**Kick-off: medical cargo quadcopter**

Ambulance and rescue services want to get blood and first-aid supplies to a scene before a vehicle can reach it. We will build them an electric quadcopter that carries a medical bag slung underneath, about 100 a year.

**Flight**
- Payload 5 kg, in an insulated bag with at least 300 x 160 x 100 mm of room inside.
- 18 minutes of loaded hover at about 2,000 W.
- 1,300 mm class, measured diagonally between motors. Propellers turn at 3,300 rpm at most, for noise.
- The pilot can let the bag go by radio within 1 second, and gets live pictures from level ahead to straight down.

**Handling**
- It travels in a vehicle locker 1.6 m long, 0.45 m wide and 0.65 m high, with the bag stowed separately.
- One person in gloves gets it out and ready in 2 minutes. Ready to fly without the payload it weighs no more than 16 kg.
- It takes a 50 N sideways shove at any motor, ready to fly or stowed.
- A hard landing puts three times that 16 kg on two feet.

**Surroundings**
- Outdoors, in rain, from -10 to +40 °C, on unprepared ground.

**Must fit**
- The services' chargers, which take 44.4 V lithium packs.
- Their ground stations: 2.4 GHz, 50 ohm aerials.

**Cost**
- Aim for 9,000 euros a unit in parts and labour. Tooling must pay back at this volume.

**Who makes it**
We are a small aircraft workshop with machining, sheet work, bonding and assembly. Within reach are the usual suppliers: foundries, moulders, laminators, printing bureaus, stampers, spring makers, tube and extrusion stockists, finishers, circuit assemblers, sewing shops and the electronics catalogues.

**Design reasoning**

**1. Turn the mission into forces**

I size at the brief's limit: 16 kg plus 5 kg is 21 kg, or 206 N, so each rotor hovers at 52 N. For gusts I want twice the weight in thrust, about 105 N a rotor. On landing, each of two feet takes 3 x 16 x 9.81 / 2 = 235 N.

**2. Use a large, slow propeller**

Motors 650 mm from the centre stand 919 mm apart. A 780 mm propeller leaves 139 mm between discs. Ideal hover power is inversely proportional to diameter, so a 560 mm propeller would need about 3,000 W instead of 2,150 W. A 977 Wh pack with 733 Wh used would then last under 15 minutes. At 2,150 W it lasts 20.

At 0.095 N m/A, 45 A gives 4.3 N m, which I expect to yield the 105 N. Hover at 21 kg then takes 52 / 105 x 4.3 = 2.1 N m, against 2.5 N m rated. Direct drive needs no reducer.

**3. Fold the arms sideways to fit the locker**

- Plug-off arms leave power contacts to mate by hand in rain.
- Arms folded down put the motor shafts 488 mm below their hinges. With the satellite mast 284 mm above, that makes at least 772 mm in a 650 mm locker, and the legs would swing into each other under the frame.
- Arms that swing 45 degrees about upright pins lie parallel in pairs, one pair on each side. This wins.

The blades fold too, on pivots 26 mm from the shaft. Spinning pulls them straight.

**4. Carry the thrust through a hinge beside the tube**

The pin stands 26 mm to one side, which leaves the middle open for cables. Thrust puts 105 N x 0.488 m = 51 N m on it. Over fork ears with centres 30 mm apart that is 1.7 kN. It acts 5 mm from the moving lug's face and bends the 8 mm pin there with 8.5 N m, or 170 MPa, so the pin is hardened stainless steel, ground.

The arm is a 30 x 26 mm carbon tube. At the socket's end it sees 105 x 434 / 1,155 mm³ = 39 MPa. Bonded aluminium sleeves stiffen its ends against crushing. The leg's clamp and the motor mount's inner screw grip bare tube, so their tightening torque must be limited.

**5. Lock it without looking**

A sprung 5 mm plunger drops into a steel quadrant when the arm is spread, and again when it is folded. Each rotor turns the way its arm folds, so motor torque pushes the hinge shut.

The flight hole is reamed. Its 0.04 mm of play and as much again in the plunger's body, 53.6 mm from the pin, become 0.7 mm at the motor. The folded hole is 6 mm, so it catches despite scatter in the parts; the price is about 5 mm of play at the motor. A 50 N shove loads the plunger with 50 x 488 / 53.6 = 455 N. Two dowels stop the quadrant from shifting.

**6. Make the frame a sandwich**

Arm roots sit between two plates 40 mm apart. Thrust gives 58 N m at the root's middle, so each plate carries 1.4 kN in its own plane. Carbon laminate would save roughly 90 g a plate. The cost aim decides for 2.28 mm 6061 sheet, cut by laser.

**7. Build the motor round a bought winding**

A frameless stator and magnet set lets me choose bearings and bolt pattern. Two 15 x 28 x 7 mm bearings carry the shaft. The upper one sits between circlips; the lower one slides on a wave spring that preloads both. The steel flux ring is bonded to the aluminium bell, because a press fit would loosen in frost.

**8. Mould the blades**

We need 400 blades of each hand a year. That speaks for aluminium moulds and glass-filled nylon, though their payback isn't worked out yet; hand-laid carbon would cost labour on every blade. The eye is cored from below and the neck has only two shallow-ended grooves, because it bends once a turn in forward flight.

**9. Hang the bag from a bolt held on both sides**

The sling's ring sits in a fork on a 6 mm bolt. Full thrust lifts 19.4 kg at 2.2 g, so the ring pulls with 5.5 x 9.81 x 2.2 = 119 N. With friction of 0.3 at ring and fork, drawing the bolt takes 71 N, and about 86 N once its tip has left the front of the fork. The servo's rated 0.8 N m on a 9 mm crank gives 89 N, and its peak is three times that. The 12 mm stroke takes the tip 1 mm clear of the jaw.

Two straps run right round the bag, so the zip carries no load. A board in the lid keeps the sling's inward pull from bunching it.

**10. Let the bag land first**

The bag hangs 23 mm below the feet, so its sling goes slack on the ground. A printed guard keeps a swinging bag off the camera. Legs are 25 x 23 mm tubes splayed 18 degrees. A hard landing bends each with 235 N x sin 18° x 0.208 m = 15 N m, or 35 MPa.

**11. Get current across the hinge and keep rain out**

Each arm carries a supply pair and a signal lead in a braided sleeve between rubber grommets. A loose twist in the tube gives the slack for folding. The leads leave the tube's outer end and loop into a finned controller under the motor.

A chafed lead could start a fire, so each arm's feed has a 50 A fuse on the power board. Its rating lies above the controller's limit of 45 A, but how long it carries that in the closed frame at +40 °C must be worked out from its derating curve. Its 60 V rating covers the full pack's 50.4 V. At 100 A the 3.3 mm² lead warms by about 5 degrees a second, and the fuse opens within 10 seconds, so the lead gains 50 degrees at most. Breaking a dead short is to be tested.

The power and controller boards are varnished with their contacts masked, the controller's lead entries have rubber seals, and the avionics lid has a drip skirt. The two 2.4 GHz aerials hang from opposite arms, away from the frame.

**How each family is made**

- **Plates, controller lids and discs:** laser-cut sheet. No tooling, flat shapes. The battery tray is also folded.
- **Roots, sockets, mounts, housings, hubs:** milled 6061. Hundreds a year don't repay a die; inside corners need cutter radii.
- **Bells, carriers, shafts, pins:** turned, with mating seats cut in one chucking. Rotor shafts and hinge pins are hardened and ground.
- **Avionics box, satellite head, guard, clips:** printed in nylon powder, which needs no supports.
- **Feet:** moulded rubber.
- **Bag:** cut or formed cloth, foam and webbing, sewn.
- **Bought:** battery, tubes, windings, bearings, plungers, servo, gimbal camera, radio, regulators, flight controller.

**Assembly and service**

1. Build and balance the motors; close the controllers.
2. Sleeve the tubes, then clamp on socket, leg and motor mount, and screw on motor and controller. Draw the cables through before the slit grommets go in.
3. Screw roots and power board to the lower plate.
4. Pin each arm, set its quadrant with the hinge shut, try it folded, then drill and dowel it.
5. Plug in the arms, stand the walls in and close the top plate.
6. Add lower deck, camera, battery tray, avionics and mast.
7. Check rotation, then fit propellers, battery and bag.

To change a motor, take off the wrap and its two releasable ties, part the phase connectors and undo four screws. A controller's supply leads end in plugs inside the frame, so changing one also means lifting the top plate. The battery is held by one strap.

**Check against the brief**

- **Payload 5 kg:** met on paper; the expected 420 N of thrust is 2.2 times the loaded weight at 19.4 kg, and 2.1 times at 20.4 kg, should the aluminium parts come out heavy. Thrust is to be tested.
- **18 minutes at 2,000 W:** the time isn't shown for a heavy build or in frost, and the power is missed by 7 to 16%; both are to be tested. With an 18 Ah pack, 600 of 800 Wh would last 18 minutes at 2,000 W, but a build heavier than 18.5 kg draws more: at 19.5 kg about 2,000 x (19.5 / 18.5)^1.5 = 2,160 W, or under 17 minutes. So the pack has 22 Ah, or 977 Wh, and is 116 mm high. That adds 0.9 kg, and three quarters of it, 733 Wh, lasts 20 minutes at 19.4 kg and about 2,150 W, or 19 minutes at 20.4 kg and about 2,320 W. That last margin is a twentieth on estimated power, without the pack's loss at -10 °C, which must be worked out from the cells' data. For 2,000 W the loaded build must come down to 18.5 kg, or the buyer must allow more power, which is still to be asked.
- **1,300 mm class:** met, 2 x 650 mm between opposite motors.
- **3,300 rpm:** to be tested with the thrust.
- **Bag room:** met, 352 x 186 x 106 mm. Foam lines the walls and floor, and 6 mm of it lies under the lid too, where the twin-wall board alone would insulate poorly. How long blood stays cool is to be tested.
- **Release within 1 s:** 84 degrees at 350 degrees a second is 0.24 s; to be tested loaded.
- **Camera view:** missed with the bag on. The camera tilts from 25 degrees above level to straight down, but a slung bag blocks the view steeper than about 50 degrees below level. Once the bag is released, the view is clear. A second small camera must look down from the front arm that has no aerial, clear of the bag's swing, and see from straight down to 70 degrees forward, because a bag swung up to its guard hides all that is steeper than about 20 degrees below level. Its lead and the switching of pictures are to be worked out.
- **Locker:** met, about 1,380 x 370 x 541 mm with cable loops and the rear aerial.
- **16 kg:** estimated at 14.4 kg. The aluminium parts may bring it to about 15.4 kg; to be weighed.
- **2 minutes, 50 N shove, hard landing:** to be tested.
- **Rain and temperature:** to be tested. The motor bearings' own lips are their only seals, and the windings rely on varnish.
- **Unprepared ground:** open with the bag on. Even on level ground the feet settle 23 mm after the bag touches, but the guard clears its left front buckle by only 163 - 141.5 = 21.5 mm, and so presses on it. The buckle must move out from under the guard, and the leg length be worked out anew for bumps.
- **Chargers and ground stations:** met, 44.4 V and 2.4 GHz at 50 ohms.
- **Cost:** not costed. Sheet plates, moulded blades and catalogue electronics serve it. The unit cost and the payback of the blade and foot moulds must be reckoned from suppliers' prices before release.

I accept these weak spots: folded arms rattle, and a controller is slow to change. Three more can't stay: a slung bag hides the ground from the camera, its left front buckle meets the guard on landing, and the bag touches wet ground first, on a floor whose stitch holes nothing seals. Those seams must be taped.

The second camera, the moved buckle and the taped seams aren't in the model that follows; they must be added before release.

design.py (build123d, millimetres) builds the pieces and their assembly, and ends with product, the parts list, where each made piece names the folder of its shop programs. Its other words: bodies: what moves as one, the first standing still; joins: how the copies of a body hold; joints: a tree, each at 0 in the pose drawn; stops: copies that meet at the end of a range; loops: pins that close a linkage; cables: drawn only; order: each copy with the way it comes from, and how far; show: about six seconds of the product at work; yearly: how many are made in a year; spec: the ratings, loads, sizes and flows of such a product; drives: what moves each axis; tools: tool points with their payload; balances: it walks, flies, swims or balances; tolerances: datums, sizes and fits that matter, by piece. Part 1 of 4:

FILE: design.py
"""Cargo quadcopter of 1,300 mm with folding arms, a camera, a load release and a slung medical bag."""

from math import atan, atan2, cos, degrees, hypot, pi, radians, sin, sqrt, tan

from build123d import *


# ---------------------------------------------------------------- layout
# Arms 1 to 4 point along +x, +y, -x and -y. Heights without a datum count from the arm axis.
ARM_Z = 280                                   # over the underside of the bag, which hangs a little lower than the feet
MOTOR_X = 650
NOSE = -45                                    # the nose points between arms 1 and 4
ROTOR_TURN = (-40, -80, 37, 146)              # each propeller against its own arm
HAND = (1, -1, 1, -1)                         # on arms 1 and 3 the rotor turns, and the arm folds, anticlockwise
SHEET, THIN_SHEET, THICK_SHEET = 2.28, 1.52, 3.04
PITCH = {3: 0.5, 4: 0.7, 5: 0.8, 10: 1, 12: 0.75}                            # M10 and M12 are fine threads
CLEAR = {3: 3.4, 4: 4.5, 5: 5.5}
SINK_M3, SINK_M4 = 6.8, 9.0                   # ISO 10642 heads
LEAD_IN = 0.5
BOND, PRINT_BOND = 0.1, 0.2                   # glue lines on machined and on printed faces

# ---------------------------------------------------------------- centre frame (x to the nose, y to the left)
PLATE_W, PLATE_REACH, PLATE_GAP = 192, 112, 40
PLATE_TOP = PLATE_GAP / 2 + SHEET
POST_D = 6
TRAY_POSTS = [(sx * 36, sy * 84) for sx in (-1, 1) for sy in (-1, 1)]
BOX_POSTS = [(78, sy * 30) for sy in (-1, 1)]
REAR_POSTS = [(-x, y) for x, y in BOX_POSTS]
FRAME_POSTS = TRAY_POSTS + BOX_POSTS + REAR_POSTS
DECK_POSTS = [(x, sy * 38) for x in (-27, 50) for sy in (-1, 1)]
DECK_POST_L, DECK_X, DECK_W = 25, (-75, 56), 90
DECK_TOP = -PLATE_TOP - DECK_POST_L
TONGUE_X, TONGUE_W = 152, 52
BOX_PORT, PORT, PORT_LINING = (66, 0), (16, 36, 6), 1.5                      # cable ways
HATCH_D, HATCH_SKIN, AUX_D = 64, 1, 3                                        # under the power board's sockets
WALL_Y, WALL_T, WALL_L, WALL_PLAY = 92, 2, 127.6, 0.3                        # four walls shut the frame from root to root
WALL_TABS, WALL_TAB = (-45, 45), (12, 2)

# power board
POWER_W, POWER_CORNER, BOARD_T, POWER_POST_L = 88, 3, 1.6, 10
POWER_HOLES = [(sx * 37, sy * 37) for sx in (-1, 1) for sy in (-1, 1)]
POWER_Z = -PLATE_GAP / 2 + POWER_POST_L
OUTLET_X, OUTLET_Y, OUTLET_PITCH = 36.5, -16, 7.2                            # XT60PW
INLETS = [(-8, -12), (8, -12)]                                               # plus, minus
INLET_HOLE, OUTLET_HOLE = 4.4, 2.7
AUX_PLUGS = [(12, -24), (0, 22), (22, 0)]                                    # on the underside
SIGNAL_PLUG = (37, 20)                                                       # beside each outlet
LINK_PLUG, BUTTON_PLUG = (37, 3), (26, 14)
ARM_FUSE, FUSE_BACK = (11, 5, 0.5, 4), 9.5                                   # one behind each outlet

# ---------------------------------------------------------------- arm
TUBE_D, TUBE_BORE, CLAMP_BORE, CLAMP_D = 30, 26, 30.1, 35
CLAMP_TIP, CLAMP_LUG, CLAMP_SCREW, CLAMP_FILLET, SLIT, SPOT_D = 26, 14, 21, 6, 1.5, 8
CLAMP_SEAT = CLAMP_LUG / 2 - 0.5
SLIT_SAW, SLIT_SAW_OFF = 50, 36               # the saw's diameter, and its arbor from the tube's axis
HINGE_X, HINGE_Y, HINGE_D, LUG_R, LUG_PLAY, LUG_H = 162, 26, 8, 8, 0.3, 20    # sideways hinge
FORK_GAP, FORK_Y, FORK_R = LUG_H + 0.1, 14.5, 3.5
FOLD = 45                                     # the two arms of each side swing together and lie parallel: 1,340 x 340 with the blades turned in
KNUCKLE_H, KNUCKLE_SLOPE, EAR_Y, EAR_BLEND = PLATE_GAP, -7, (-36, -16), 6
ROOT_EAR, SOCKET_EAR, FACE_GAP = 12, CLAMP_D, 0.4                            # the halves meet only at their ears, beside the lock
LOCK_X, LOCK_Y, LOCK_D, LOCK_PLAY, LOCK_STROKE = -8, -27, 5, 0.04, 5         # index plunger
PARK_D = 6                                    # the hole that locks the folded arm is wide, so the plunger drops in wherever the hook stops it
PLUNGER_THREAD, PLUNGER_L, PLUNGER_HEX, PLUNGER_NECK = 10, 22, (12, 5), 8
KNOB_D, KNOB_Z, KNOB_H = 20, SOCKET_EAR / 2 + 1, 9.5
QUADRANT_R, QUADRANT_X, QUADRANT_T, QUADRANT_CORNER = (43, 62), (-49, 15), THICK_SHEET, 3
QUADRANT_SCREWS, QUADRANT_THREAD, HOOK_W, HOOK_Y = [(7.5, -22), (7.5, -31)], 9, 11, 0
QUADRANT_PINS, QUADRANT_PIN_D, QUADRANT_PIN_L, QUADRANT_PIN_PRESS = [(3.5, -26.5), (11.5, -26.5)], 3, 12, 0.02   # ISO 8734 dowels
QUADRANT_PIN_HOLE = QUADRANT_PIN_D - QUADRANT_PIN_PRESS
ROOT_HEAD, ROOT_NECK_D, ROOT_BORE, ROOT_W, ROOT_L = 20, 32, 24, 38, 34
ROOT_FRONT = PLATE_REACH - HINGE_X
ROOT_HOLES = [(ROOT_FRONT - ROOT_L / 2 + sx * 11, sy * 13.5) for sx in (-1, 1) for sy in (-1, 1)]
ROOT_WINDOW, ROOT_THREAD = (22, 15, 5), 9
SOCKET_FLANGE, SOCKET_L, SOCKET_FLOOR, SOCKET_SCREWS, SOCKET_SAW_X = 15, 54, 4, (35, 48), 41
SLEEVE_COLLAR, SLEEVE_L, SLEEVE_BORE, SLEEVE_HOLE = 11, 46, 22, 5
DOWEL_D, DOWEL_L, DOWEL_Z, DOWEL_PRESS = 3, 4, 20, 0.04                      # ISO 8752 pin through tube and sleeve
COLLAR_D, COLLAR_BORE, GROMMET_BORE, MOUTH_D = TUBE_D - 0.1, 20, 15, 25      # an XT60 plug passes the collar
SLACK_X, SLACK_R, SLACK_PITCH, SLACK_TURNS = 260, 9, 90, 3                   # the loose twist of the cables
TUBE_X, TUBE_L = HINGE_X + SOCKET_FLOOR + SLEEVE_COLLAR, 485
PIN_HEAD_D, PIN_HEAD, PIN_END, PIN_GROOVE_D, PIN_GROOVE, PIN_PLAY = 12, 4, 3, 6, 0.8, 0.03
PIN_GROOVE_Z = -KNUCKLE_H - 0.2

# leg
LEG_RING, LEG_SPLAY, LEG_D, LEG_BORE, LEG_L = 32, 18, 25, 23, 240
LEG_X = HINGE_X + SOCKET_L + LEG_RING / 2     # its ring stops against the arm's socket
LEG_START = (-1, -25)                         # where the leg's axis leaves the ring's block
LEG_BOSS_D, LEG_BOSS, LEG_SOCKET, LEG_SEAT = 30, 36, 25.1, 2
LEG_LUG, LEG_LUG_TIP, LEG_SCREW_Y, LEG_SCREW_S, LEG_SAW_OFF = 13, 23, 18.5, 29, 33
LEG_RING_SCREWS = [(sx * 8, -CLAMP_SCREW) for sx in (-1, 1)]
FOOT_D, FOOT_H, FOOT_STEM, FOOT_CORE, FOOT_PRESS = 26, 6, 16, 14, 0.8

# ---------------------------------------------------------------- pod (x from the motor's axis)
MOUNT_X, MOUNT_W, MOUNT_TOP, MOUNT_FLANGE = (-46, 23), 60, 21, 4.5
MOUNT_SCREWS, MOUNT_WINDOW = (-37, 4), (-12, 40, 22, 5)
MOTOR_HOLES = [(sx * 8, sy * 25) for sx in (-1, 1) for sy in (-1, 1)]
POD_POSTS, POD_POST_L = [(x, sy * 25) for x in (-26, 17) for sy in (-1, 1)], 45
WRAP_X, WRAP_WALL, WRAP_SAG, BULLET_D, BULLET_L, BULLET_TURN = 548, 1, 9, 6, 30, (-23, 0, 23)
BULLET_R = (TUBE_D + BULLET_D) / 2 + 0.5
WRAP_L, WRAP_SQUEEZE, TIE_PITCH, TIE_W, TIE_T, TIE_HEAD = 24, 0.3, 14, 3.6, 1, (6, 4, 5)

# speed controller
ESC_L, ESC_W, ESC_H, ESC_WALL, ESC_DEPTH, ESC_FIN, ESC_EAR, ESC_CORNER = 100, 44, 20, 2, 16, 2.5, 4.5, 6
ESC_TOP = MOUNT_TOP - MOUNT_FLANGE - POD_POST_L - THIN_SHEET
ESC_GROOVES, ESC_GROOVE_W, EAR_FILLET = (-9.8, -4.9, 0, 4.9, 9.8), 3.4, 2.8
ESC_HOLES, ESC_BOSS, BOSS_FILLET = [(sx * 43, sy * 15.5) for sx in (-1, 1) for sy in (-1, 1)], 3.2, 2.5
ESC_BOARD, ESC_PAD_T, ESC_PAD_SQUEEZE, ESC_PAD_PLAY = (95, 39, 4), 1, 0.2, 0.3
ESC_BOARD_Z = ESC_PAD_T - ESC_PAD_SQUEEZE - ESC_DEPTH                        # leaves 13.6 over the board for cans of 12.5
SEAL_W, SEAL_H, SEAL_T, SEAL_RISE, SEAL_SQUEEZE, SEAL_SLIT = 24, 14, 3, 1.2, 0.1, 0.3
LEAD_PITCH, LEAD_Z, PAD_X = 7, -10.5, 39
SUPPLY_D, SIGNAL_D, PHASE_D = 4, 2.5, 3.5                                    # 12 AWG, three cores, 14 AWG

# motor, heights from its base
MOTOR_D, BASE_D, BASE_T, RIM_H, RIM_T, LEAD_NOTCH = 100, 96, 2.5, 6.5, 1.5, 16
SHOULDER_D, STATOR_BORE, STATOR_D, STATOR_Z, STATOR_H = 68, 64, 89, 10, 16
SLOTS, POLES, AIR_GAP, COIL_R, COIL_END = 36, 42, 0.5, (35.5, 42.5), 3.5
KEY_W, KEY_H, KEY_PLAY, SEAT_WALL, WELL_Z = 4, 7, 0.1, 2.5, 7
SHAFT_D, BEARING_D, BEARING_W, BEARING_RING = 15, 28, 7, 19.2                # 6902
NECK_D, NECK_H, LIP_D, LIP_H, SPACER_H = 34, 29, 23, 2, 8
WAVE_D, WAVE_H, WAVE_T, WAVES, WAVE_PRESS = 27.6, 2, 0.4, 3, 0.2              # preloads both bearings the way the thrust pulls
LOWER_BEARING_Z = LIP_H + WAVE_H
UPPER_BEARING_Z = LOWER_BEARING_Z + BEARING_W + SPACER_H
CLIP_Z, CLIP_D, CLIP_BORE, CLIP_T, CLIP_GROOVE = UPPER_BEARING_Z + BEARING_W, 29.4, 24.5, 1.2, 1.3   # DIN 472
CLIP_TOPS = (CLIP_Z + CLIP_T, UPPER_BEARING_Z)                               # two rings locate the upper bearing; the lower one slides
BASE_VENTS, BASE_VENT_R = 8, (37, 44.5)
RING_Z, RING_BORE, RING_TOP, RING_PLAY = 7.5, 96, 29, 0.06                   # bonded: a press would let go in frost
BELL_SPIGOT, BELL_ROOM_D, BELL_ROOM_Z, BELL_RIM_Z, BELL_CROWN_Z = 3, 91, 31.5, 34, 36
BELL_BOSS_D, BELL_TOP, BELL_NOSE_D, BELL_NOSE_Z = 38, 38, 19, CLIP_Z
BELL_VENTS, BELL_VENT_R, SPOKE_W, VENT_FILLET = 8, (24, 43), 5, 3.5
SHAFT_PRESS, SHAFT_HEAD_D, SHAFT_HEAD, SHAFT_BORE, SHAFT_BORE_L = 0.04, 19, 6, 10, 20
END_D, END_T, SHAFT_END, SHAFT_THREAD, SHAFT_RELIEF, SPIGOT_PLAY = 19, 3.5, LOWER_BEARING_Z + 0.4, 9, (1.5, 0.3), 0.04

# propeller, heights from the top of the adapter that lies on the bell
ADAPTER_D, ADAPTER_PLAY = 58, 0.2
PIVOT_X, HUB_END_R, HUB_T, HUB_POST_W = 26, 16, 12, 21
HUB_BORE, HUB_PILOT = 14, 4
HUB_HOLES = [(sx * 6, sy * 12.5) for sx in (-1, 1) for sy in (-1, 1)]
NUT_POCKET, NUT_DEPTH = (8.2, 15), 8
EYE_D, EYE_T, BUSH_D, BUSH_BORE, WASHER_D, WASHER_T = 30, 8, 8, 5.1, 24, 1
BLADE_PLAY, PINCH, PINCH_GAP = 0.2, (16, 8.4, 0.5), 0.7                      # a DIN 137 wave washer pinches each blade
HUB_GAP, EYE_BORE = EYE_T + 2 * WASHER_T + PINCH_GAP, BUSH_D + BLADE_PLAY
BLADE_FOLD = 103
GATE_FLAT = 0.4                               # at the back of the eye, where the gate is cut off
# radius, leading edge, trailing edge, twist, thickness, rise, share of the aerofoil in the section
BLADE_ROWS = [(33, 11, -11, 0, 7, 0, 0), (42, 11, -11, 0, 7, 0, 0), (52, 11, -11.5, 1, 6, 0, 0.05), (65, 13, -16, 7, 4.5, 0, 0.35),
              (82, 18, -29, 16, 4.4, 0, 0.8), (105, 22, -40, 21, 4.4, 0.5, 1), (140, 22, -38, 19, 4.3, 1.5, 1), (185, 20, -33, 16, 4, 2.5, 1),
              (235, 17, -27, 13.5, 3.6, 4, 1), (285, 14, -22, 11.5, 3, 6, 1), (330, 10, -18, 10.5, 2.4, 8, 1), (362, 6, -15, 9.5, 1.9, 9, 1),
              (380, 2, -13, 9, 1.6, 10, 1), (390, -3, -11, 9, 1.3, 10.5, 1)]
BLADE_EDGE, CAMBER = 0.9, 0.05                                               # edges thick enough to fill in the mould
EYE_CORES, EYE_CORE_R, BLADE_RIB, BLADE_SKIN = 6, (6.6, 12.4), 3.2, 2.6      # coring under the root
NECK_CORE_X, NECK_CORE_R, NECK_CORE_W, NECK_CORE_PITCH = 21, 28, 2, 6.6      # two grooves under the neck, as deep as its middle

# ---------------------------------------------------------------- battery, avionics and mast
BATTERY, BATTERY_EDGE = (92, 220, 116), 6
TRAY_LIFT, TRAY_WALL, TRAY_PLAY, TRAY_BEND, PAD_T = 3, 30, 1, 2, 4
TRAY_Z = PLATE_TOP + TRAY_LIFT
BATTERY_Z = TRAY_Z + THIN_SHEET + PAD_T
STRAP_W, STRAP_T = 25, 1.5
PLUG_X, PLUG_OUT, PLUG_Z, PLUG, PLUG_GRIP = -29, 10, BATTERY_Z + 55, (26, 14, 26), 0.04
LEAD_D, GRIP_Y, GRIP, GRIP_H, GRIP_SQUEEZE = 6.5, -48, (40, 8), (7, 8), 0.5   # strain relief of the battery leads
GRIP_Z, LEAD_WAYS = PLATE_GAP / 2 - GRIP_H[0], (-23, -9)
GRIP_X = (INLETS[0][0] + INLETS[1][0]) / 2
GRIP_SCREWS = [(GRIP_X + sx * 16, GRIP_Y) for sx in (-1, 1)]
BOX_X, BOX_D, BOX_W, BOX_H, BOX_WALL, BOX_CORNER, BOX_LID, BOX_WASHER = 69, 38, 138, 68, 2, 6, 7, 0.5
DRIP_T, DRIP_H, DRIP_PLAY = 1.3, 4, 0.3
BOX_SCREWS = [(sx * 13.5, sy * 63.5) for sx in (-1, 1) for sy in (-1, 1)]
BOX_Z, BUTTON, BUTTON_D = PLATE_TOP + TRAY_LIFT, (50, 40), 12
CONTROLLER, CONTROLLER_Z, GEL_T = (13, 85, 44), 42, 4
MAST_X, MAST_D, MAST_BORE, MAST_L, MAST_FOOT_D, MAST_FOOT = 78, 16, 14, 175, 20, 18
MAST_Z = BOX_Z + BOX_H + BOX_LID - 2
HEAD_D, HEAD_H, HEAD_WALL, HEAD_Z, HEAD_SCREW_R, RECEIVER_Z = 80, 21, 2, 263, 32, 11

# ---------------------------------------------------------------- under the frame
RADIO, RADIO_X, RADIO_JACK = (38, 60, 20), -55, -6
RADIO_HOLES = [(sx * 14, sy * 25) for sx in (-1, 1) for sy in (-1, 1)]
REGULATOR, REGULATOR_HOLE = (40, 18, 12), 14
REGULATORS = [(0, -28, 0), (0, 28, 0), (32, 0, 90)]
CAMERA_X, CAMERA_Z, CAMERA_D, CAMERA_W, LENS_D, LENS_X = 126, -81, 56, 44, 26, 27
DAMPER_PITCH, DAMPER_H, DAMPER_NECK, CAMERA_PLATE_W, GIMBAL_PITCH = 36, 12, 7, 50, 18
GIMBAL_D, GIMBAL_H, YOKE_T = 34, 10, 6
CAMERA_PLATE_Z = -PLATE_TOP - DAMPER_H - THIN_SHEET
GUARD_X, GUARD_TIP, GUARD_W, GUARD_T, GUARD_Z = (72, 94), 146, 80, 4, -117   # keeps the swinging bag off the camera
GUARD_RUNNER, GUARD_BAR, GUARD_WAY = (17, 8), (8, 6), (80, 48)

# load release, heights from the underside of the deck
FORK_X, FORK_SIDES, FORK_H, JAW_W, JAW_Z = (-17, 12), (-8, 12), 30, 6, -12
RELEASE_HOLES, RELEASE_THREAD = [(x, y) for x in (-11, 7) for y in (-3, 7)], 9
BOLT_D, BOLT_PLAY, BOLT_Z, BOLT_TIP, BOLT_FLATS, BOLT_EYE = 6, 0.1, -21, 8, (-1, 2), (-4, 4.5)
SERVO_WALL, SERVO_WALL_H, SERVO_X, SERVO_Z, SERVO_CASE, SERVO_FACE = 4, 26, -49, -13, (40, 36, 20), 5
SERVO_MID = SERVO_X - 10                      # standard servo: 40 x 20, holes on 48 x 10
SERVO_HOLES = [(SERVO_MID + sx * 24, SERVO_Z + sz * 5) for sx in (-1, 1) for sz in (-1, 1)]
CRANK, CRANK_TURN, LINK_L, LINK_W, PIVOT_D = 9, 42, 20, 7, 3
CRANK_X, CRANK_Z = SERVO_X + CRANK * sin(radians(CRANK_TURN)), SERVO_Z - CRANK * cos(radians(CRANK_TURN))
EYE_X = CRANK_X + sqrt(LINK_L**2 - (CRANK_Z - BOLT_Z) ** 2)
BOLT_TRAVEL = 2 * CRANK * sin(radians(CRANK_TURN))
CLEVIS_GRIP = BOLT_FLATS[1] - BOLT_FLATS[0] + THIN_SHEET + 0.3
RELEASE_Z = DECK_TOP - SHEET
RING_D, RING_WIRE = 32, 4
RING_CENTRE = RELEASE_Z + BOLT_Z + BOLT_D / 2 - RING_D / 2

# antennas: arm, place of the clip, where the lead leaves the tube, foot and direction of the rod
ANTENNAS = [(0, 350, 372, (472, 0, -105), (93, 0, -103)), (2, 425, 445, (512, -12, -54), (97, -55, -74))]
ROD_D, ROD_L, COAX_D, CLIP_W, CLIP_WALL = 11, 138, 4, 8, 1.6
SMA_FLATS, SMA_L = 8, 10
COAX_Z = -(TUBE_D / 2 + SMA_FLATS / 2 + 0.6)

# bag, heights from its underside; its cloth is taut, without creases
BAG_TURN, BAG, BAG_CORNER, CLOTH, FOAM = -55, (366, 200, 130), 16, 1, 6
ZIP_Z, ZIP_W, ZIP_GAP, ZIP_T, LID_EDGE = 96, 24, 4, 1.5, 12
LID_Z, LINER_H = ZIP_Z + ZIP_GAP / 2, BAG[2] - LID_EDGE - CLOTH
FLAP, FLAP_TOP, WINDOW, WINDOW_AT = (244, 42, 9), BAG[2] - LID_EDGE, (118, 50), (-6, 42)
FLAP_LEAN = degrees(atan(ZIP_T / (FLAP_TOP - ZIP_Z - ZIP_W / 2)))
SLING_W, SLING_T, SLING_X, SLING_BEND = 20, 1.5, 92, 3
CRADLE_X, STIFFENER_T = 135, 5                                               # straps round the bag, and boards in its lid and floor
SLING_LAP = CRADLE_X + SLING_W / 2 - SLING_X
BUCKLES = [(sx * CRADLE_X, sy * 72) for sx in (-1, 1) for sy in (-1, 1)]
STRAP_BUCKLE, LOW_BUCKLE_Z, REAR_BUCKLE_Y, SLIDER_Y = (100, 55), 17, -66, -62
SLING_EYE, SLING_NECK = (11, 9), (21, 15)                                    # from its top

UP = (Align.CENTER, Align.CENTER, Align.MIN)
DOWN = (Align.CENTER, Align.CENTER, Align.MAX)


# ================================================================ shared features
def half_section(points):
    """A sketch to revolve about z, from (radius, z) points."""
    with BuildSketch(Plane.XZ) as sketch:
        Polygon(*points, align=None)
    return sketch.sketch


def tapped_hole(d, depth):
    """A blind thread, and the tap drill's hole three pitches deeper."""
    Hole(d / 2, depth)
    Hole((d - PITCH[d]) / 2, depth + 3 * PITCH[d])


def spun(points, turns):
    """Points turned about the origin by each of the angles."""
    return [tuple(Vector(x, y).rotate(Axis.Z, turn))[:2] for turn in turns for x, y in points]


def sector(inner, outer, count, spoke, corner):
    """The windows between the spokes of a wheel."""
    with BuildSketch() as sketch:
        Circle(outer)
        Circle(inner, mode=Mode.SUBTRACT)
        with PolarLocations(0, count, start_angle=180 / count):
            Rectangle(outer + 1, spoke, align=(Align.MIN, Align.CENTER), mode=Mode.SUBTRACT)
        fillet(sketch.vertices(), corner)
    return sketch.sketch


def make_ring(outside, bore, length):
    with BuildPart() as part:
        Cylinder(outside / 2, length, align=UP)
        Hole(bore / 2)
    return part.part


# ================================================================ standard parts
def make_cap_screw(d, length):
    head, key = {3: (5.5, 2.5), 4: (7, 3)}[d]
    with BuildPart() as part:
        Cylinder(head / 2, d, align=UP)
        chamfer(part.edges().sort_by(Axis.Z)[-1], d / 10)
        Cylinder(d / 2, length, align=DOWN)
        with BuildSketch(Plane.XY.offset(d)):
            RegularPolygon(key / 2, 6, major_radius=False)
        extrude(amount=-0.55 * d, mode=Mode.SUBTRACT)
    return part.part


def make_button_screw(d, length):
    head, key = {3: (5.7, 2), 4: (7.6, 2.5), 5: (9.5, 3)}[d]
    high = 0.55 * d
    with BuildPart() as part:
        with BuildSketch(Plane.XZ):
            with BuildLine():
                Polyline((0.42 * d, high), (0, high), (0, -length), (d / 2, -length), (d / 2, 0), (head / 2, 0), (head / 2, 0.15 * high))
                RadiusArc((head / 2, 0.15 * high), (0.42 * d, high), -0.62 * head)
            make_face()
        revolve(axis=Axis.Z)
        with BuildSketch(Plane.XY.offset(high)):
            RegularPolygon(key / 2, 6, major_radius=False)
        extrude(amount=-0.6 * high, mode=Mode.SUBTRACT)
    return part.part


def make_sunk_screw(d, length):
    head, key = 2.24 * d, {3: 2, 4: 2.5}[d]
    with BuildPart() as part:
        revolve(half_section([(0, 0), (head / 2, 0), (d / 2, (d - head) / 2), (d / 2, -length), (0, -length)]), Axis.Z)
        with BuildSketch():
            RegularPolygon(key / 2, 6, major_radius=False)
        extrude(amount=-0.44 * d, mode=Mode.SUBTRACT)
    return part.part


def make_tapping_screw(d, length):
    with BuildPart() as part:
        revolve(half_section([(0, 0.83 * d), (0.62 * d, 0.83 * d), (0.95 * d, 0.48 * d), (0.95 * d, 0), (d / 2, 0), (d / 2, 0.8 * d - length), (0.1 * d, -length), (0, -length)]), Axis.Z)
        with Locations((0, 0, 0.83 * d)), PolarLocations(0, 2, angular_range=180):
            Box(d, 0.22 * d, 0.45 * d, align=DOWN, mode=Mode.SUBTRACT)
    return part.part


def make_lock_nut():
    with BuildPart() as part:
        with BuildSketch():
            RegularPolygon(4, 6, major_radius=False)
        extrude(amount=4.7)
        Cylinder(3.6, 6.2, align=UP)
        Hole(2.5)
    return part.part


def make_e_clip(groove, outside, thick):
    with BuildPart() as part:
        with BuildSketch():
            Circle(outside / 2)
            Circle(groove / 2, mode=Mode.SUBTRACT)
            Rectangle(outside, 0.82 * groove, align=(Align.MIN, Align.CENTER), mode=Mode.SUBTRACT)
        extrude(amount=thick)
    return part.part


def make_circlip():
    with BuildPart() as part:
        with BuildSketch():
            Circle(CLIP_D / 2)
            with Locations((0.5, 0)):
                Circle(CLIP_BORE / 2, mode=Mode.SUBTRACT)
            Rectangle(CLIP_D, 5, align=(Align.MIN, Align.CENTER), mode=Mode.SUBTRACT)
        extrude(amount=CLIP_T)
    return part.part


def make_wave_spring():
    """Its crests press on the bearing's outer ring."""
    def rim(d):
        rise = (WAVE_H + WAVE_PRESS - WAVE_T) / 2
        points = [Vector(d / 2, 0, rise * (1 - cos(radians(WAVES * turn)))).rotate(Axis.Z, turn) for turn in range(0, 360, 15)]
        return Edge.make_spline(points, periodic=True)
    with BuildPart() as part:
        extrude(Face.make_surface_from_curves(rim(LIP_D + 0.5), rim(WAVE_D)), WAVE_T, dir=(0, 0, 1))
    return part.part


def make_standoff(length):
    with BuildPart() as part:
        Cylinder(POST_D / 2, length, align=UP)
        chamfer(part.edges().filter_by(GeomType.CIRCLE), 0.3)
        Hole(1.5)
    return part.part


def make_clevis_pin():
    r, grip = PIVOT_D / 2 - 0.025, CLEVIS_GRIP
    with BuildPart() as part:
        revolve(half_section([(0, 1), (2.5, 1), (2.5, 0), (r, 0), (r, -grip), (1.15, -grip), (1.15, -grip - 0.65), (r, -grip - 0.65), (r, -grip - 1.6), (0, -grip - 1.6)]), Axis.Z)
    return part.part


# ================================================================ centre frame
def plate_outline():
    """A square with its corners cut off square to the arms."""
    with BuildSketch() as sketch:
        Rectangle(PLATE_W, PLATE_W)
        Rectangle(2 * PLATE_REACH, 2 * PLATE_REACH, rotation=45, mode=Mode.INTERSECT)
        fillet(sketch.vertices(), 4)
        with Locations(*spun([(HINGE_X + x, y) for x, y in ROOT_HOLES], range(45, 360, 90))):
            Circle(CLEAR[4] / 2, mode=Mode.SUBTRACT)
        with Locations(*FRAME_POSTS):
            Circle(CLEAR[3] / 2, mode=Mode.SUBTRACT)
        with PolarLocations(WALL_Y, 4), Locations(*[(0, along) for along in WALL_TABS]):
            Rectangle(WALL_T + WALL_PLAY, WALL_TAB[0] + WALL_PLAY, mode=Mode.SUBTRACT)
    return sketch.sketch


def port_outline(grow=0):
    """The plates stand back from the cable way, so that only rubber or nylon touches the cables."""
    with BuildSketch() as sketch:
        RectangleRounded(PORT[0] + 2 * grow, PORT[1] + 2 * grow, PORT[2] + grow)
    return sketch.sketch


def make_port_grommet():
    """A channel of rubber round the edge of the cable way; z = 0 lies under the plate."""
    with BuildPart() as part:
        extrude(port_outline(PORT_LINING), SHEET)
        extrude(port_outline(PORT_LINING + 2), -1)
        extrude(Pos(0, 0, SHEET) * port_outline(PORT_LINING + 2), 1)
        extrude(port_outline(), 2 * SHEET, both=True, mode=Mode.SUBTRACT)
    return part.part


def make_hatch_grommet():
    """A membrane, pierced for the regulators' leads; z = 0 lies under the plate."""
    r = HATCH_D / 2
    with BuildPart() as part:
        revolve(half_section([(0, -HATCH_SKIN), (r + 2, -HATCH_SKIN), (r + 2, 0), (r, 0), (r, SHEET), (r + 1, SHEET), (r, SHEET + 1.5), (r - 1.5, SHEET + 1.5), (r - 1.5, 0), (0, 0)]), Axis.Z)
        with Locations(*AUX_PLUGS):
            Hole(AUX_D / 2)
    return part.part


def make_frame_wall(ways=()):
    """Stands by its tabs in the slots of both plates."""
    with BuildPart() as part:
        with BuildSketch():
            Rectangle(WALL_L, PLATE_GAP)
            with Locations(*[(along, 0) for along in WALL_TABS]):
                Rectangle(WALL_TAB[0], PLATE_GAP + 2 * WALL_TAB[1])
            for x in ways:
                with Locations((x, GRIP_Z)):
                    Circle((LEAD_D + WALL_PLAY) / 2, mode=Mode.SUBTRACT)
        extrude(amount=WALL_T)
    return part.part


def make_lead_wall():
    """The wall through which the battery leads come in."""
    return make_frame_wall(LEAD_WAYS)


def make_top_plate():
    with BuildPart() as part:
        extrude(plate_outline(), SHEET)
        with BuildSketch():
            with Locations(BOX_PORT):
                add(port_outline(PORT_LINING))
            with Locations(*GRIP_SCREWS):
                Circle(CLEAR[3] / 2)
        extrude(amount=SHEET, mode=Mode.SUBTRACT)
    return part.part


def make_bottom_plate():
    """With a tongue at the nose for the camera."""
    with BuildPart() as part:
        with BuildSketch() as sketch:
            add(plate_outline())
            with Locations((TONGUE_X, 0)):
                Rectangle(TONGUE_X - PLATE_W / 2, TONGUE_W, align=(Align.MAX, Align.CENTER))
            fillet([v for v in sketch.vertices() if v.X > PLATE_W / 2 - 0.1 and abs(abs(v.Y) - TONGUE_W / 2) < 0.1], 7)
            with Locations(*DECK_POSTS, *POWER_HOLES):
                Circle(CLEAR[3] / 2, mode=Mode.SUBTRACT)
            with Locations(BOX_PORT):
                add(port_outline(PORT_LINING), mode=Mode.SUBTRACT)
            Circle(HATCH_D / 2, mode=Mode.SUBTRACT)
            with Locations((CAMERA_X, 0)):
                Circle(12, mode=Mode.SUBTRACT)
                with GridLocations(DAMPER_PITCH, DAMPER_PITCH, 2, 2):
                    Circle(DAMPER_NECK / 2, mode=Mode.SUBTRACT)
        extrude(amount=SHEET)
    return part.part


def make_deck():
    """The lower tray: radio and regulators above, the load release below."""
    with BuildPart() as part:
        with BuildSketch():
            with Locations((sum(DECK_X) / 2, 0)):
                RectangleRounded(DECK_X[1] - DECK_X[0], DECK_W, 6)
            with Locations(*DECK_POSTS, *RELEASE_HOLES, *[(RADIO_X + x, y) for x, y in RADIO_HOLES]):
                Circle(CLEAR[3] / 2, mode=Mode.SUBTRACT)
            with Locations(*[Pos(x, y) * Rot(0, 0, turn) for x, y, turn in REGULATORS]), GridLocations(2 * REGULATOR_HOLE, 1, 2, 1):
                Circle(CLEAR[3] / 2, mode=Mode.SUBTRACT)
            with Locations((RADIO_X, -6)):
                RectangleRounded(26, 22, 6, mode=Mode.SUBTRACT)
        extrude(amount=SHEET)
    return part.part


def make_power_board():
    with BuildPart() as part:
        with BuildSketch():
            RectangleRounded(POWER_W, POWER_W, POWER_CORNER)
            with Locations(*POWER_HOLES):
                Circle(1.6, mode=Mode.SUBTRACT)
            with Locations(*INLETS):
                Circle(INLET_HOLE / 2, mode=Mode.SUBTRACT)
            with Locations(*spun([(OUTLET_X, OUTLET_Y + side * OUTLET_PITCH / 2) for side in (-1, 1)], range(0, 360, 90))):
                Circle(OUTLET_HOLE / 2, mode=Mode.SUBTRACT)
        extrude(amount=BOARD_T)
    return part.part


def xt60_tongue(grip=0):
    with BuildSketch(Plane.YZ.offset(8)) as tongue:
        with Locations((0, 4.1)):
            Rectangle(13.4 - grip, 6.2 - grip)
        chamfer(tongue.vertices().group_by(Axis.X)[0], 2)
    return tongue.sketch


def make_arm_outlet():
    """XT60PW socket; the origin lies on the board between its pins."""
    with BuildPart() as part:
        with Locations((-2, 0)):
            Box(10, 15.5, 8.2, align=(Align.MIN, Align.CENTER, Align.MIN))
        extrude(xt60_tongue(), 7.4)
        with GridLocations(1, OUTLET_PITCH, 1, 2):
            Cylinder(OUTLET_HOLE / 2 - 0.1, 2 * BOARD_T, align=DOWN)
    return part.part


def make_arm_plug():
    """XT60 plug, keyed by its two cut corners."""
    with BuildPart() as part:
        with BuildSketch(Plane.YZ.offset(8)) as shell:
            with Locations((0, 4.1)):
                Rectangle(15.5, 8.2)
            chamfer(shell.vertices().group_by(Axis.X)[0], 2.5)
        extrude(amount=16)
        extrude(xt60_tongue(PLUG_GRIP), 7.9, mode=Mode.SUBTRACT)
    return part.part


# ================================================================ arm
def knuckle_outline(ear):
    """Half of the arm hinge seen along the arm: the lugs on the left, the lock's ear on the right. It is the same upside down, and so serves both hands."""
    upper = [(HINGE_Y + LUG_R, KNUCKLE_H / 2), (KNUCKLE_SLOPE, KNUCKLE_H / 2), (EAR_Y[1], ear / 2), (EAR_Y[0], ear / 2)]
    with BuildSketch(Plane.YZ) as sketch:
        Polygon(*upper, *[(y, -z) for y, z in upper[::-1]], align=None)
        fillet([v for v in sketch.vertices() if v.X == EAR_Y[1]], EAR_BLEND)
        fillet(sketch.vertices().group_by(Axis.X)[0], 2)
    return sketch.sketch


def clamp_outline(turn=0, flange=None):
    """A split clamp seen along the tube: the barrel, its lug and, if given, a flange (width, from, to)."""
    with BuildSketch(Plane.YZ) as sketch:
        Circle(CLAMP_D / 2)
        Rectangle(CLAMP_TIP, CLAMP_LUG, rotation=turn, align=(Align.MIN, Align.CENTER))
        if flange:
            with Locations((0, (flange[1] + flange[2]) / 2)):
                Rectangle(flange[0], abs(flange[2] - flange[1]))
        rim = [v for v in sketch.vertices() if abs(hypot(v.X, v.Y) - CLAMP_D / 2) < 0.01 and min(abs(v.X), abs(v.Y)) > 1]
        fillet(rim, CLAMP_FILLET)
        fillet([v for v in sketch.vertices() if abs(hypot(v.X, v.Y) - hypot(CLAMP_TIP, CLAMP_LUG / 2)) < 0.01], 1)
    return sketch.sketch


def clamp_screw_hole(seat=CLAMP_SEAT):
    """From the slit's middle: spot face and clearance above, thread below."""
    Cylinder(CLEAR[4] / 2, seat, align=UP, mode=Mode.SUBTRACT)
    Cylinder(2, CLAMP_LUG, align=DOWN, mode=Mode.SUBTRACT)
    with Locations((0, 0, seat)):
        Cylinder(SPOT_D / 2, 6, align=UP, mode=Mode.SUBTRACT)


def bore_section(d, start, end, lead_start=LEAD_IN):
    """A bore along x with a lead-in at its outer end, and at its inner end if that is open."""
    with BuildSketch() as sketch:
        first = [(start, d / 2 + lead_start), (start + lead_start, d / 2)] if lead_start else [(start, d / 2)]
        Polygon((start, 0), *first, (end - LEAD_IN, d / 2), (end, d / 2 + LEAD_IN), (end, 0), align=None)
    return sketch.sketch


def make_arm_root():
    """The fixed half of the hinge, screwed between the plates. The origin lies in the hinge's face; a collar behind it takes a grommet."""
    back, collar = ROOT_FRONT - ROOT_L, -SOCKET_FLOOR - SLEEVE_COLLAR
    with BuildPart() as part:
        with BuildSketch(Plane.YZ.offset(ROOT_FRONT)):
            RectangleRounded(ROOT_W, PLATE_GAP, 2)
        extrude(amount=-ROOT_L)
        with BuildSketch(Plane.YZ.offset(ROOT_FRONT)):
            Circle(ROOT_NECK_D / 2)
        extrude(amount=-ROOT_FRONT - ROOT_HEAD)
        extrude(knuckle_outline(ROOT_EAR), ROOT_HEAD, dir=(-1, 0, 0))
        with Locations((0, HINGE_Y)):
            Cylinder(LUG_R, KNUCKLE_H)
            Hole(HINGE_D / 2)
        with BuildSketch(Plane.YZ.offset(-LUG_R - LUG_PLAY)):
            with Locations((FORK_Y, 0)):
                RectangleRounded(30, FORK_GAP, FORK_R, align=(Align.MIN, Align.CENTER))
        extrude(amount=2 * LUG_R + 1, mode=Mode.SUBTRACT)
        with BuildSketch():
            Polygon((back, 0), (back, ROOT_BORE / 2 + 1), (back + 1, ROOT_BORE / 2), (collar, ROOT_BORE / 2), (collar, COLLAR_BORE / 2), (-SOCKET_FLOOR, COLLAR_BORE / 2),
                    (-SOCKET_FLOOR, MOUTH_D / 2), (0, MOUTH_D / 2), (0, 0), align=None)
        revolve(axis=Axis.X, mode=Mode.SUBTRACT)
        with Locations((LOCK_X, LOCK_Y)):
            Hole(PLUNGER_THREAD / 2, ROOT_EAR)
        with BuildSketch():
            with Locations((ROOT_FRONT - ROOT_L / 2, 0)):
                RectangleRounded(*ROOT_WINDOW)
        extrude(amount=PLATE_GAP, both=True, mode=Mode.SUBTRACT)
        for turn in (0, 180):
            with Locations(Rot(turn, 0, 0)), Locations(*[(x, y, PLATE_GAP / 2) for x, y in ROOT_HOLES]):
                tapped_hole(4, ROOT_THREAD)
    return part.part


def make_arm_socket():
    """The folding half of the hinge, which clamps the tube."""
    with BuildPart() as part:
        extrude(knuckle_outline(SOCKET_EAR), SOCKET_FLANGE, dir=(1, 0, 0))
        with Locations((0, EAR_Y[1])):
            Box(FACE_GAP, HINGE_Y - LUG_R - EAR_Y[1], KNUCKLE_H, align=(Align.MIN, Align.MIN, Align.CENTER), mode=Mode.SUBTRACT)
        with BuildSketch(Plane.XY.offset(LUG_H / 2), Plane.XY.offset(-KNUCKLE_H / 2)):
            with Locations((LUG_R + LUG_PLAY, HINGE_Y - LUG_R - LUG_PLAY)):
                RectangleRounded(3 * LUG_R, 3 * LUG_R, FORK_R, align=(Align.MAX, Align.MIN))
        extrude(amount=(KNUCKLE_H - LUG_H) / 2, mode=Mode.SUBTRACT)
        with Locations((0, HINGE_Y)):
            Cylinder(LUG_R, LUG_H)
            Hole(HINGE_D / 2, LUG_H)
        extrude(Pos(SOCKET_FLANGE) * clamp_outline(), SOCKET_L - SOCKET_FLANGE, dir=(1, 0, 0))
        revolve(bore_section(CLAMP_BORE, SOCKET_FLOOR, SOCKET_L, 0), Axis.X, mode=Mode.SUBTRACT)
        with Locations(Plane.YZ):
            Hole(MOUTH_D / 2)
        with Locations(*QUADRANT_SCREWS), Locations(Rot(0, 0, 0), Rot(180, 0, 0)), Locations((0, 0, SOCKET_EAR / 2)):
            tapped_hole(4, QUADRANT_THREAD)
        with Locations(*QUADRANT_PINS):
            Hole(QUADRANT_PIN_HOLE / 2)
        with BuildSketch():
            with Locations((SOCKET_SAW_X + SLIT_SAW / 2, SLIT_SAW_OFF)):
                SlotCenterToCenter(SLIT_SAW, SLIT_SAW)
        extrude(amount=SLIT / 2, both=True, mode=Mode.SUBTRACT)
        with Locations(*[(x, CLAMP_SCREW) for x in SOCKET_SCREWS]):
            clamp_screw_hole()
        with Locations((SOCKET_FLOOR + SLEEVE_HOLE, 0, KNUCKLE_H / 2)):
            CounterSinkHole(CLEAR[4] / 2, SINK_M4 / 2, 10, 90)
    return part.part


def make_hinge_pin():
    """The groove takes a DIN 6799 clip."""
    head, r, end, lower = PIN_HEAD_D / 2, (HINGE_D - PIN_PLAY) / 2, -KNUCKLE_H - PIN_END, PIN_GROOVE_Z - PIN_GROOVE
    with BuildPart() as part:
        revolve(half_section([(0, PIN_HEAD), (head - 1, PIN_HEAD), (head, PIN_HEAD - 1), (head, 0), (r, 0), (r, PIN_GROOVE_Z), (PIN_GROOVE_D / 2, PIN_GROOVE_Z),
                              (PIN_GROOVE_D / 2, lower), (r, lower), (r, end + LEAD_IN), (r - LEAD_IN, end), (0, end)]), Axis.Z)
    return part.part


def before_folding(x, y):
    """Where the point of the folding half lies that comes to (x, y) when the arm is folded."""
    return tuple(Vector(x, y - HINGE_Y).rotate(Axis.Z, -FOLD) + Vector(0, HINGE_Y))[:2]


LOCK_HOLE, PARK_HOLE = (LOCK_X, LOCK_Y), before_folding(LOCK_X, LOCK_Y)


def make_lock_quadrant():
    """The plunger drops into one hole with the arm spread and into the other with it folded; there the hook meets the back of the root's head.
    Its screws are tightened with the ears shut and the plunger home, which takes up the scatter of both halves, and the lock is tried folded too.
    It is then drilled through the socket's ear and dowelled, so that a pull on the folded arm cannot turn it."""
    (inner, outer), (back, end) = QUADRANT_R, QUADRANT_X
    throat = before_folding(-ROOT_HEAD, HINGE_Y - sqrt(inner**2 - ROOT_HEAD**2))
    nose, crown = before_folding(-ROOT_HEAD, HOOK_Y), before_folding(-ROOT_HEAD - HOOK_W, HOOK_Y)
    shoulder, heel = (back, crown[1] + (back - crown[0]) / tan(radians(FOLD))), (back, HINGE_Y - sqrt(outer**2 - back**2))
    with BuildPart() as part:
        with BuildSketch() as sketch:
            with BuildLine():
                Polyline((0, HINGE_Y - inner), (end, HINGE_Y - inner), (end, HINGE_Y - outer), (0, HINGE_Y - outer))
                RadiusArc((0, HINGE_Y - outer), heel, outer)
                Polyline(heel, shoulder, crown, nose, throat)
                RadiusArc(throat, (0, HINGE_Y - inner), -inner)
            make_face()
            fillet([v for v in sketch.vertices() if abs(v.X) > 1], QUADRANT_CORNER)
            with Locations(*QUADRANT_SCREWS):
                Circle(CLEAR[4] / 2, mode=Mode.SUBTRACT)
            with Locations(LOCK_HOLE):
                Circle(LOCK_D / 2, mode=Mode.SUBTRACT)
            with Locations(PARK_HOLE):
                Circle(PARK_D / 2, mode=Mode.SUBTRACT)
            with Locations(*QUADRANT_PINS):
                Circle(QUADRANT_PIN_HOLE / 2, mode=Mode.SUBTRACT)
        extrude(amount=QUADRANT_T)
    return part.part


def make_quadrant_dowel():
    with BuildPart() as part:
        Cylinder(QUADRANT_PIN_D / 2, QUADRANT_PIN_L, align=UP)
        chamfer(part.edges().filter_by(GeomType.CIRCLE), LEAD_IN)
    return part.part


def make_plunger_body():
    """z = 0 lies on the root's ear."""
    with BuildPart() as part:
        with BuildSketch():
            RegularPolygon(PLUNGER_HEX[0] / 2, 6, major_radius=False, rotation=30)
        extrude(amount=PLUNGER_HEX[1])
        Cylinder(PLUNGER_NECK / 2, KNOB_Z - ROOT_EAR / 2, align=UP)
        Cylinder(PLUNGER_THREAD / 2, PLUNGER_L, align=DOWN)
        Hole(LOCK_D / 2)
        Cylinder(LOCK_D / 2 + 1.1, LOCK_STROKE + 2, align=DOWN, mode=Mode.SUBTRACT)
    return part.part


def make_plunger_pin():
    """Pin, collar and knob; the spring inside holds it down."""
    r, tip, knob, seat = (LOCK_D - LOCK_PLAY) / 2, -PLUNGER_L - LOCK_STROKE, KNOB_D / 2, KNOB_Z - ROOT_EAR / 2
    with BuildPart() as part:
        revolve(half_section([(0, tip), (r - LEAD_IN, tip), (r, tip + LEAD_IN), (r, -LOCK_STROKE - 2), (r + 1, -LOCK_STROKE - 2), (r + 1, -LOCK_STROKE), (r, -LOCK_STROKE), (r, seat),
                              (knob - 4, seat), (knob, seat + 4), (knob, seat + KNOB_H - 2), (knob - 3, seat + KNOB_H), (0, seat + KNOB_H)]), Axis.Z)
    return part.part


def make_arm_tube():
    """Both ends are cross-drilled in one jig, so that the dowels set the motor's axis parallel to the hinge's."""
    with BuildPart() as part:
        Cylinder(TUBE_D / 2, TUBE_L, align=UP)
        Hole(TUBE_BORE / 2)
        with Locations(Plane.YZ), Locations((0, DOWEL_Z - SLEEVE_COLLAR), (0, TUBE_L + SLEEVE_COLLAR - DOWEL_Z)):
            Hole(DOWEL_D / 2)
    return part.part


def make_tube_sleeve():
    """Bonded and dowelled into each end of the tube against crushing; a screw in its collar keeps the arm from twisting."""
    mouth, bore, collar, shank = COLLAR_BORE / 2, SLEEVE_BORE / 2, COLLAR_D / 2, TUBE_BORE / 2 - BOND
    with BuildPart() as part:
        revolve(half_section([(mouth + LEAD_IN, 0), (collar - LEAD_IN, 0), (collar, LEAD_IN), (collar, SLEEVE_COLLAR), (shank, SLEEVE_COLLAR), (shank, SLEEVE_L - LEAD_IN),
                              (shank - LEAD_IN, SLEEVE_L), (bore, SLEEVE_L), (bore, SLEEVE_COLLAR), (mouth, SLEEVE_COLLAR), (mouth, LEAD_IN)]), Axis.Z)
        with Locations(Plane.YZ.offset(collar)), Locations((0, SLEEVE_HOLE)):
            Hole(2, collar)
        with Locations(Plane.YZ.offset(collar)), Locations((0, DOWEL_Z)):
            Hole(DOWEL_D / 2, collar)
    return part.part


def make_tube_grommet():
    """Lines a collar on each side of the hinge and at the arm's end; its barb catches behind it. It is slit, and goes round the cables once they are threaded."""
    bore, body = GROMMET_BORE / 2, COLLAR_BORE / 2
    with BuildPart() as part:
        revolve(half_section([(bore, -1.5), (body + 2, -1.5), (body + 2, 0), (body, 0), (body, SLEEVE_COLLAR), (body + 0.8, SLEEVE_COLLAR), (body - 0.5, SLEEVE_COLLAR + 3),
                              (bore, SLEEVE_COLLAR + 3)]), Axis.Z)
        Box(COLLAR_BORE, SEAL_SLIT, 3 * SLEEVE_COLLAR, align=(Align.MIN, Align.CENTER, Align.CENTER), mode=Mode.SUBTRACT)
    return part.part


LEG_AXIS = Pos(LEG_START[0], 0, LEG_START[1]) * Rot(0, -LEG_SPLAY, 0)        # the leg runs down its -z


def leg_boss_outline():
    with BuildSketch() as sketch:
        Circle(LEG_BOSS_D / 2)
        Rectangle(LEG_LUG, LEG_LUG_TIP, align=(Align.CENTER, Align.MIN))
        fillet([v for v in sketch.vertices() if abs(abs(v.X) - LEG_LUG / 2) < 0.01 and v.Y < LEG_BOSS_D / 2], CLAMP_FILLET)
        fillet(sketch.vertices().group_by(Axis.Y)[-1], 1)
    return sketch.sketch


def leg_ring_outline():
    """The clamp round the arm, run down into the block from which the leg's socket is cut."""
    with BuildSketch(Plane.YZ) as sketch:
        Circle(CLAMP_D / 2)
        with Locations((-CLAMP_D / 2, 0)):
            Rectangle(CLAMP_D, 3 * LEG_BOSS, align=(Align.MIN, Align.MAX))
        Rectangle(CLAMP_TIP, CLAMP_LUG, align=(Align.MAX, Align.CENTER))
        fillet([v for v in sketch.vertices() if abs(abs(v.Y) - CLAMP_LUG / 2) < 0.01 and -CLAMP_TIP + 1 < v.X], CLAMP_FILLET)
        fillet(sketch.vertices().group_by(Axis.X)[0], 1)
    return sketch.sketch


def make_leg_socket():
    """Clamps the arm, and the leg in a splayed socket under it."""
    with BuildPart() as part:
        extrude(leg_ring_outline(), LEG_RING / 2, both=True)
        split(bisect_by=Plane(LEG_AXIS), keep=Keep.TOP)
        extrude(LEG_AXIS * leg_boss_outline(), -LEG_BOSS)
        revolve(bore_section(CLAMP_BORE, -LEG_RING / 2, LEG_RING / 2), Axis.X, mode=Mode.SUBTRACT)
        with Locations((0, -CLAMP_SCREW)):
            Box(2 * LEG_RING, CLAMP_LUG, SLIT, mode=Mode.SUBTRACT)
        with Locations(*LEG_RING_SCREWS):
            clamp_screw_hole()
        with Locations(LEG_AXIS):
            with Locations((0, 0, LEG_SEAT)):
                Cylinder(LEG_SOCKET / 2, LEG_BOSS + LEG_SEAT, align=DOWN, mode=Mode.SUBTRACT)
            with Locations((0, 0, -LEG_BOSS)):
                Cone(LEG_SOCKET / 2 + LEAD_IN, LEG_SOCKET / 2, LEAD_IN, align=UP, mode=Mode.SUBTRACT)
            with Locations(Pos(0, LEG_SAW_OFF, -LEG_SCREW_S) * Rot(0, 90, 0)):
                Cylinder(SLIT_SAW / 2, SLIT, mode=Mode.SUBTRACT)
            with Locations(Pos(0, LEG_SCREW_Y, -LEG_SCREW_S) * Rot(0, 90, 0)):
                clamp_screw_hole(LEG_LUG / 2 - 0.5)
    return part.part


def make_foot():
    """A rubber plug whose sole lies flat under the splayed leg."""
    with BuildPart() as part:
        Cylinder(FOOT_D / 2, 3 * FOOT_H, align=DOWN)
        split(bisect_by=Plane(Pos(0, 0, -FOOT_H) * Rot(0, LEG_SPLAY, 0)), keep=Keep.TOP)
        Cylinder((LEG_BORE + FOOT_PRESS) / 2, FOOT_STEM, align=UP)
        chamfer(part.edges().sort_by(Axis.Z)[-1], 1)
        Cone(FOOT_CORE / 2 - 0.5, FOOT_CORE / 2, FOOT_STEM, align=UP, mode=Mode.SUBTRACT)
    return part.part

def make_antenna_clip():
    """A ring bonded on the arm tube. The stiff lead, with its plugs on, is laid into the open hook from the side and bedded there."""
    eye = COAX_D / 2 + PRINT_BOND
    with BuildPart() as part:
        with BuildSketch(Plane.YZ):
            Circle(TUBE_D / 2 + PRINT_BOND + CLIP_WALL)
            with Locations((0, COAX_Z)):
                RectangleRounded(2 * (eye + CLIP_WALL), 2 * (eye + CLIP_WALL), CLIP_WALL)
                with Locations((eye, 0)):
                    SlotCenterToCenter(2 * eye, 2 * eye, mode=Mode.SUBTRACT)
            Circle(TUBE_D / 2 + PRINT_BOND, mode=Mode.SUBTRACT)
        extrude(amount=CLIP_W / 2, both=True)
    return part.part


def make_antenna_lead(which):
    """Hand-formable coaxial cable from the clip to the rod; the radio's lead screws on the SMA plug behind the clip."""
    _, clip, leave, foot, way = ANTENNAS[which]
    with BuildPart() as part:
        with BuildLine() as path:
            Line((clip - 2 * CLIP_W, 0, COAX_Z), (leave - CLIP_W, 0, COAX_Z))
            Spline((leave - CLIP_W, 0, COAX_Z), foot, tangents=((1, 0, 0), way))
            Line(foot, Vector(foot) + Vector(way).normalized() * 8)
        with BuildSketch(Plane(path.line @ 0, z_dir=(1, 0, 0))):
            Circle(COAX_D / 2)
        sweep(path=path.line)
        with BuildSketch(Plane.YZ.offset(clip - 2 * CLIP_W)):
            with Locations((0, COAX_Z)):
                RegularPolygon(SMA_FLATS / 2, 6, major_radius=False)
        extrude(amount=-SMA_L)
    return part.part


def make_antenna():
    """Sheathed dipole with a knuckle and an SMA socket."""
    r = ROD_D / 2
    with BuildPart() as part:
        revolve(half_section([(0, 8), (COAX_D / 2, 8), (COAX_D / 2, 0), (4, 0), (4, 9), (r, 11), (r + 0.5, 30), (r + 0.5, 33), (r - 1.5, 33), (r - 1.5, 35), (r, 35),
                              (r - 1, ROD_L - 2), (r - 2.5, ROD_L), (0, ROD_L)]), Axis.Z)
    return part.part


# ================================================================ pod
def mount_outline():
    return clamp_outline(-90, (MOUNT_W, MOUNT_TOP - MOUNT_FLANGE, MOUNT_TOP))


def make_motor_mount():
    with BuildPart() as part:
        extrude(Pos(MOUNT_X[0]) * mount_outline(), MOUNT_X[1] - MOUNT_X[0], dir=(1, 0, 0))
        revolve(bore_section(CLAMP_BORE, *MOUNT_X), Axis.X, mode=Mode.SUBTRACT)
        with Locations((0, 0, -CLAMP_SCREW)):
            Box(2 * MOTOR_D, SLIT, CLAMP_LUG, mode=Mode.SUBTRACT)
        with Locations(*[Pos(x, 0, -CLAMP_SCREW) * Rot(90, 0, 0) for x in MOUNT_SCREWS]):
            clamp_screw_hole()
        with BuildSketch():
            with Locations((MOUNT_WINDOW[0], 0)):
                RectangleRounded(*MOUNT_WINDOW[1:])
        extrude(amount=MOUNT_TOP, mode=Mode.SUBTRACT)
        with Locations((0, 0, MOUNT_TOP)):
            with Locations(*MOTOR_HOLES):
                Hole(CLEAR[4] / 2, 2 * MOUNT_FLANGE)
            with Locations(*POD_POSTS):
                CounterSinkHole(CLEAR[3] / 2, SINK_M3 / 2, 2 * MOUNT_FLANGE, 90)
            with Locations((MOUNT_X[1] - SLEEVE_HOLE, 0)):
                CounterSinkHole(CLEAR[4] / 2, SINK_M4 / 2, 10, 90)
    return part.part


def make_bullet():
    """A mated pair of 4 mm bullet connectors in their sleeve."""
    with BuildPart() as part:
        Cylinder(BULLET_D / 2, BULLET_L, rotation=(0, 90, 0))
        chamfer(part.edges().filter_by(GeomType.CIRCLE), 1)
    return part.part


def wrap_outline(grow=0):
    with BuildSketch(Plane.YZ) as sketch:
        with Locations((0, -WRAP_SAG / 2)):
            SlotCenterToCenter(WRAP_SAG, TUBE_D + 2 * (WRAP_WALL + grow), rotation=90)
    return sketch.sketch


def make_lead_wrap():
    """A soft strip, which two ties draw round the tube and the three phase connectors under it. It comes off to change a motor or a controller."""
    with BuildPart() as part:
        extrude(wrap_outline(), WRAP_L / 2, both=True)
        with Locations(Plane.YZ):
            Hole((TUBE_D - WRAP_SQUEEZE) / 2)
            with Locations(*spun([(0, -BULLET_R)], BULLET_TURN)):
                Hole((BULLET_D - WRAP_SQUEEZE) / 2)
    return part.part


def make_cable_tie():
    with BuildPart() as part:
        extrude(wrap_outline(TIE_T), TIE_W / 2, both=True)
        with Locations((0, -TUBE_D / 2 - WRAP_WALL, -WRAP_SAG / 2)):
            Box(*TIE_HEAD, align=(Align.CENTER, Align.MAX, Align.CENTER))
        extrude(wrap_outline(), TIE_W, both=True, mode=Mode.SUBTRACT)
    return part.part


def esc_outline():
    with BuildSketch() as sketch:
        RectangleRounded(ESC_L, ESC_W, ESC_CORNER)
        with Locations(*[(x, 0) for x, y in POD_POSTS if y > 0]):
            SlotCenterToCenter(2 * POD_POSTS[1][1], 2 * ESC_EAR, rotation=90)
        fillet([v for v in sketch.vertices() if abs(abs(v.Y) - ESC_W / 2) < 0.01 and abs(v.X) < ESC_L / 2 - ESC_CORNER - 1], EAR_FILLET)
        with Locations(*POD_POSTS):
            Circle(CLEAR[3] / 2, mode=Mode.SUBTRACT)
    return sketch.sketch


def esc_room(play=0):
    with BuildSketch() as sketch:
        RectangleRounded(ESC_L - 2 * (ESC_WALL + play), ESC_W - 2 * (ESC_WALL + play), ESC_CORNER - ESC_WALL - play)
    return sketch.sketch


def esc_bed(play=0):
    """The floor of the housing between its four corner bosses."""
    boss, reach = ESC_BOSS + play, 10
    with BuildSketch() as sketch:
        add(esc_room(play))
        with GridLocations(2 * (ESC_HOLES[-1][0] + reach), 2 * (ESC_HOLES[-1][1] + reach), 2, 2):
            RectangleRounded(2 * (reach + boss), 2 * (reach + boss), boss, mode=Mode.SUBTRACT)
        fillet([*sketch.vertices().group_by(Axis.X)[0], *sketch.vertices().group_by(Axis.X)[-1], *sketch.vertices().group_by(Axis.Y)[0], *sketch.vertices().group_by(Axis.Y)[-1]], BOSS_FILLET - play)
    return sketch.sketch


def make_thermal_pad():
    """Insulates all of the board's underside that carries copper."""
    with BuildPart() as part:
        extrude(esc_bed(ESC_PAD_PLAY), ESC_PAD_T)
    return part.part


def make_controller_housing():
    """A finned pan, open at z = 0. The board touches it only with its bare corners, on four bosses; the rest lies on the thermal pad."""
    with BuildPart() as part:
        extrude(esc_outline(), -ESC_H)
        extrude(esc_room(), ESC_BOARD_Z, mode=Mode.SUBTRACT)
        extrude(esc_bed(), -ESC_DEPTH, mode=Mode.SUBTRACT)
        Box(2 * ESC_L, SEAL_W, SEAL_H, align=DOWN, mode=Mode.SUBTRACT)
        with Locations(*[(0, y, -ESC_H) for y in ESC_GROOVES]):
            Box(2 * ESC_L, ESC_GROOVE_W, ESC_FIN, align=UP, mode=Mode.SUBTRACT)
        with Locations(*[(x, y, ESC_BOARD_Z) for x, y in ESC_HOLES]):
            Cylinder(1.5, ESC_H, align=DOWN, mode=Mode.SUBTRACT)
    return part.part


def make_controller_lid():
    with BuildPart() as part:
        extrude(esc_outline(), THIN_SHEET)
    return part.part


def make_controller_board():
    with BuildPart() as part:
        with BuildSketch():
            RectangleRounded(*ESC_BOARD)
            with Locations(*ESC_HOLES):
                Circle(1.6, mode=Mode.SUBTRACT)
        extrude(amount=BOARD_T)
    return part.part


def make_slab(length, width, corner, thick):
    with BuildPart() as part:
        with BuildSketch():
            RectangleRounded(length, width, corner)
        extrude(amount=thick)
    return part.part


def make_battery_pad():
    return make_slab(BATTERY[1] - 2 * BATTERY_EDGE - 52, 20, 3, PAD_T)


def make_card_window():
    return make_slab(*WINDOW, 4, CLOTH)
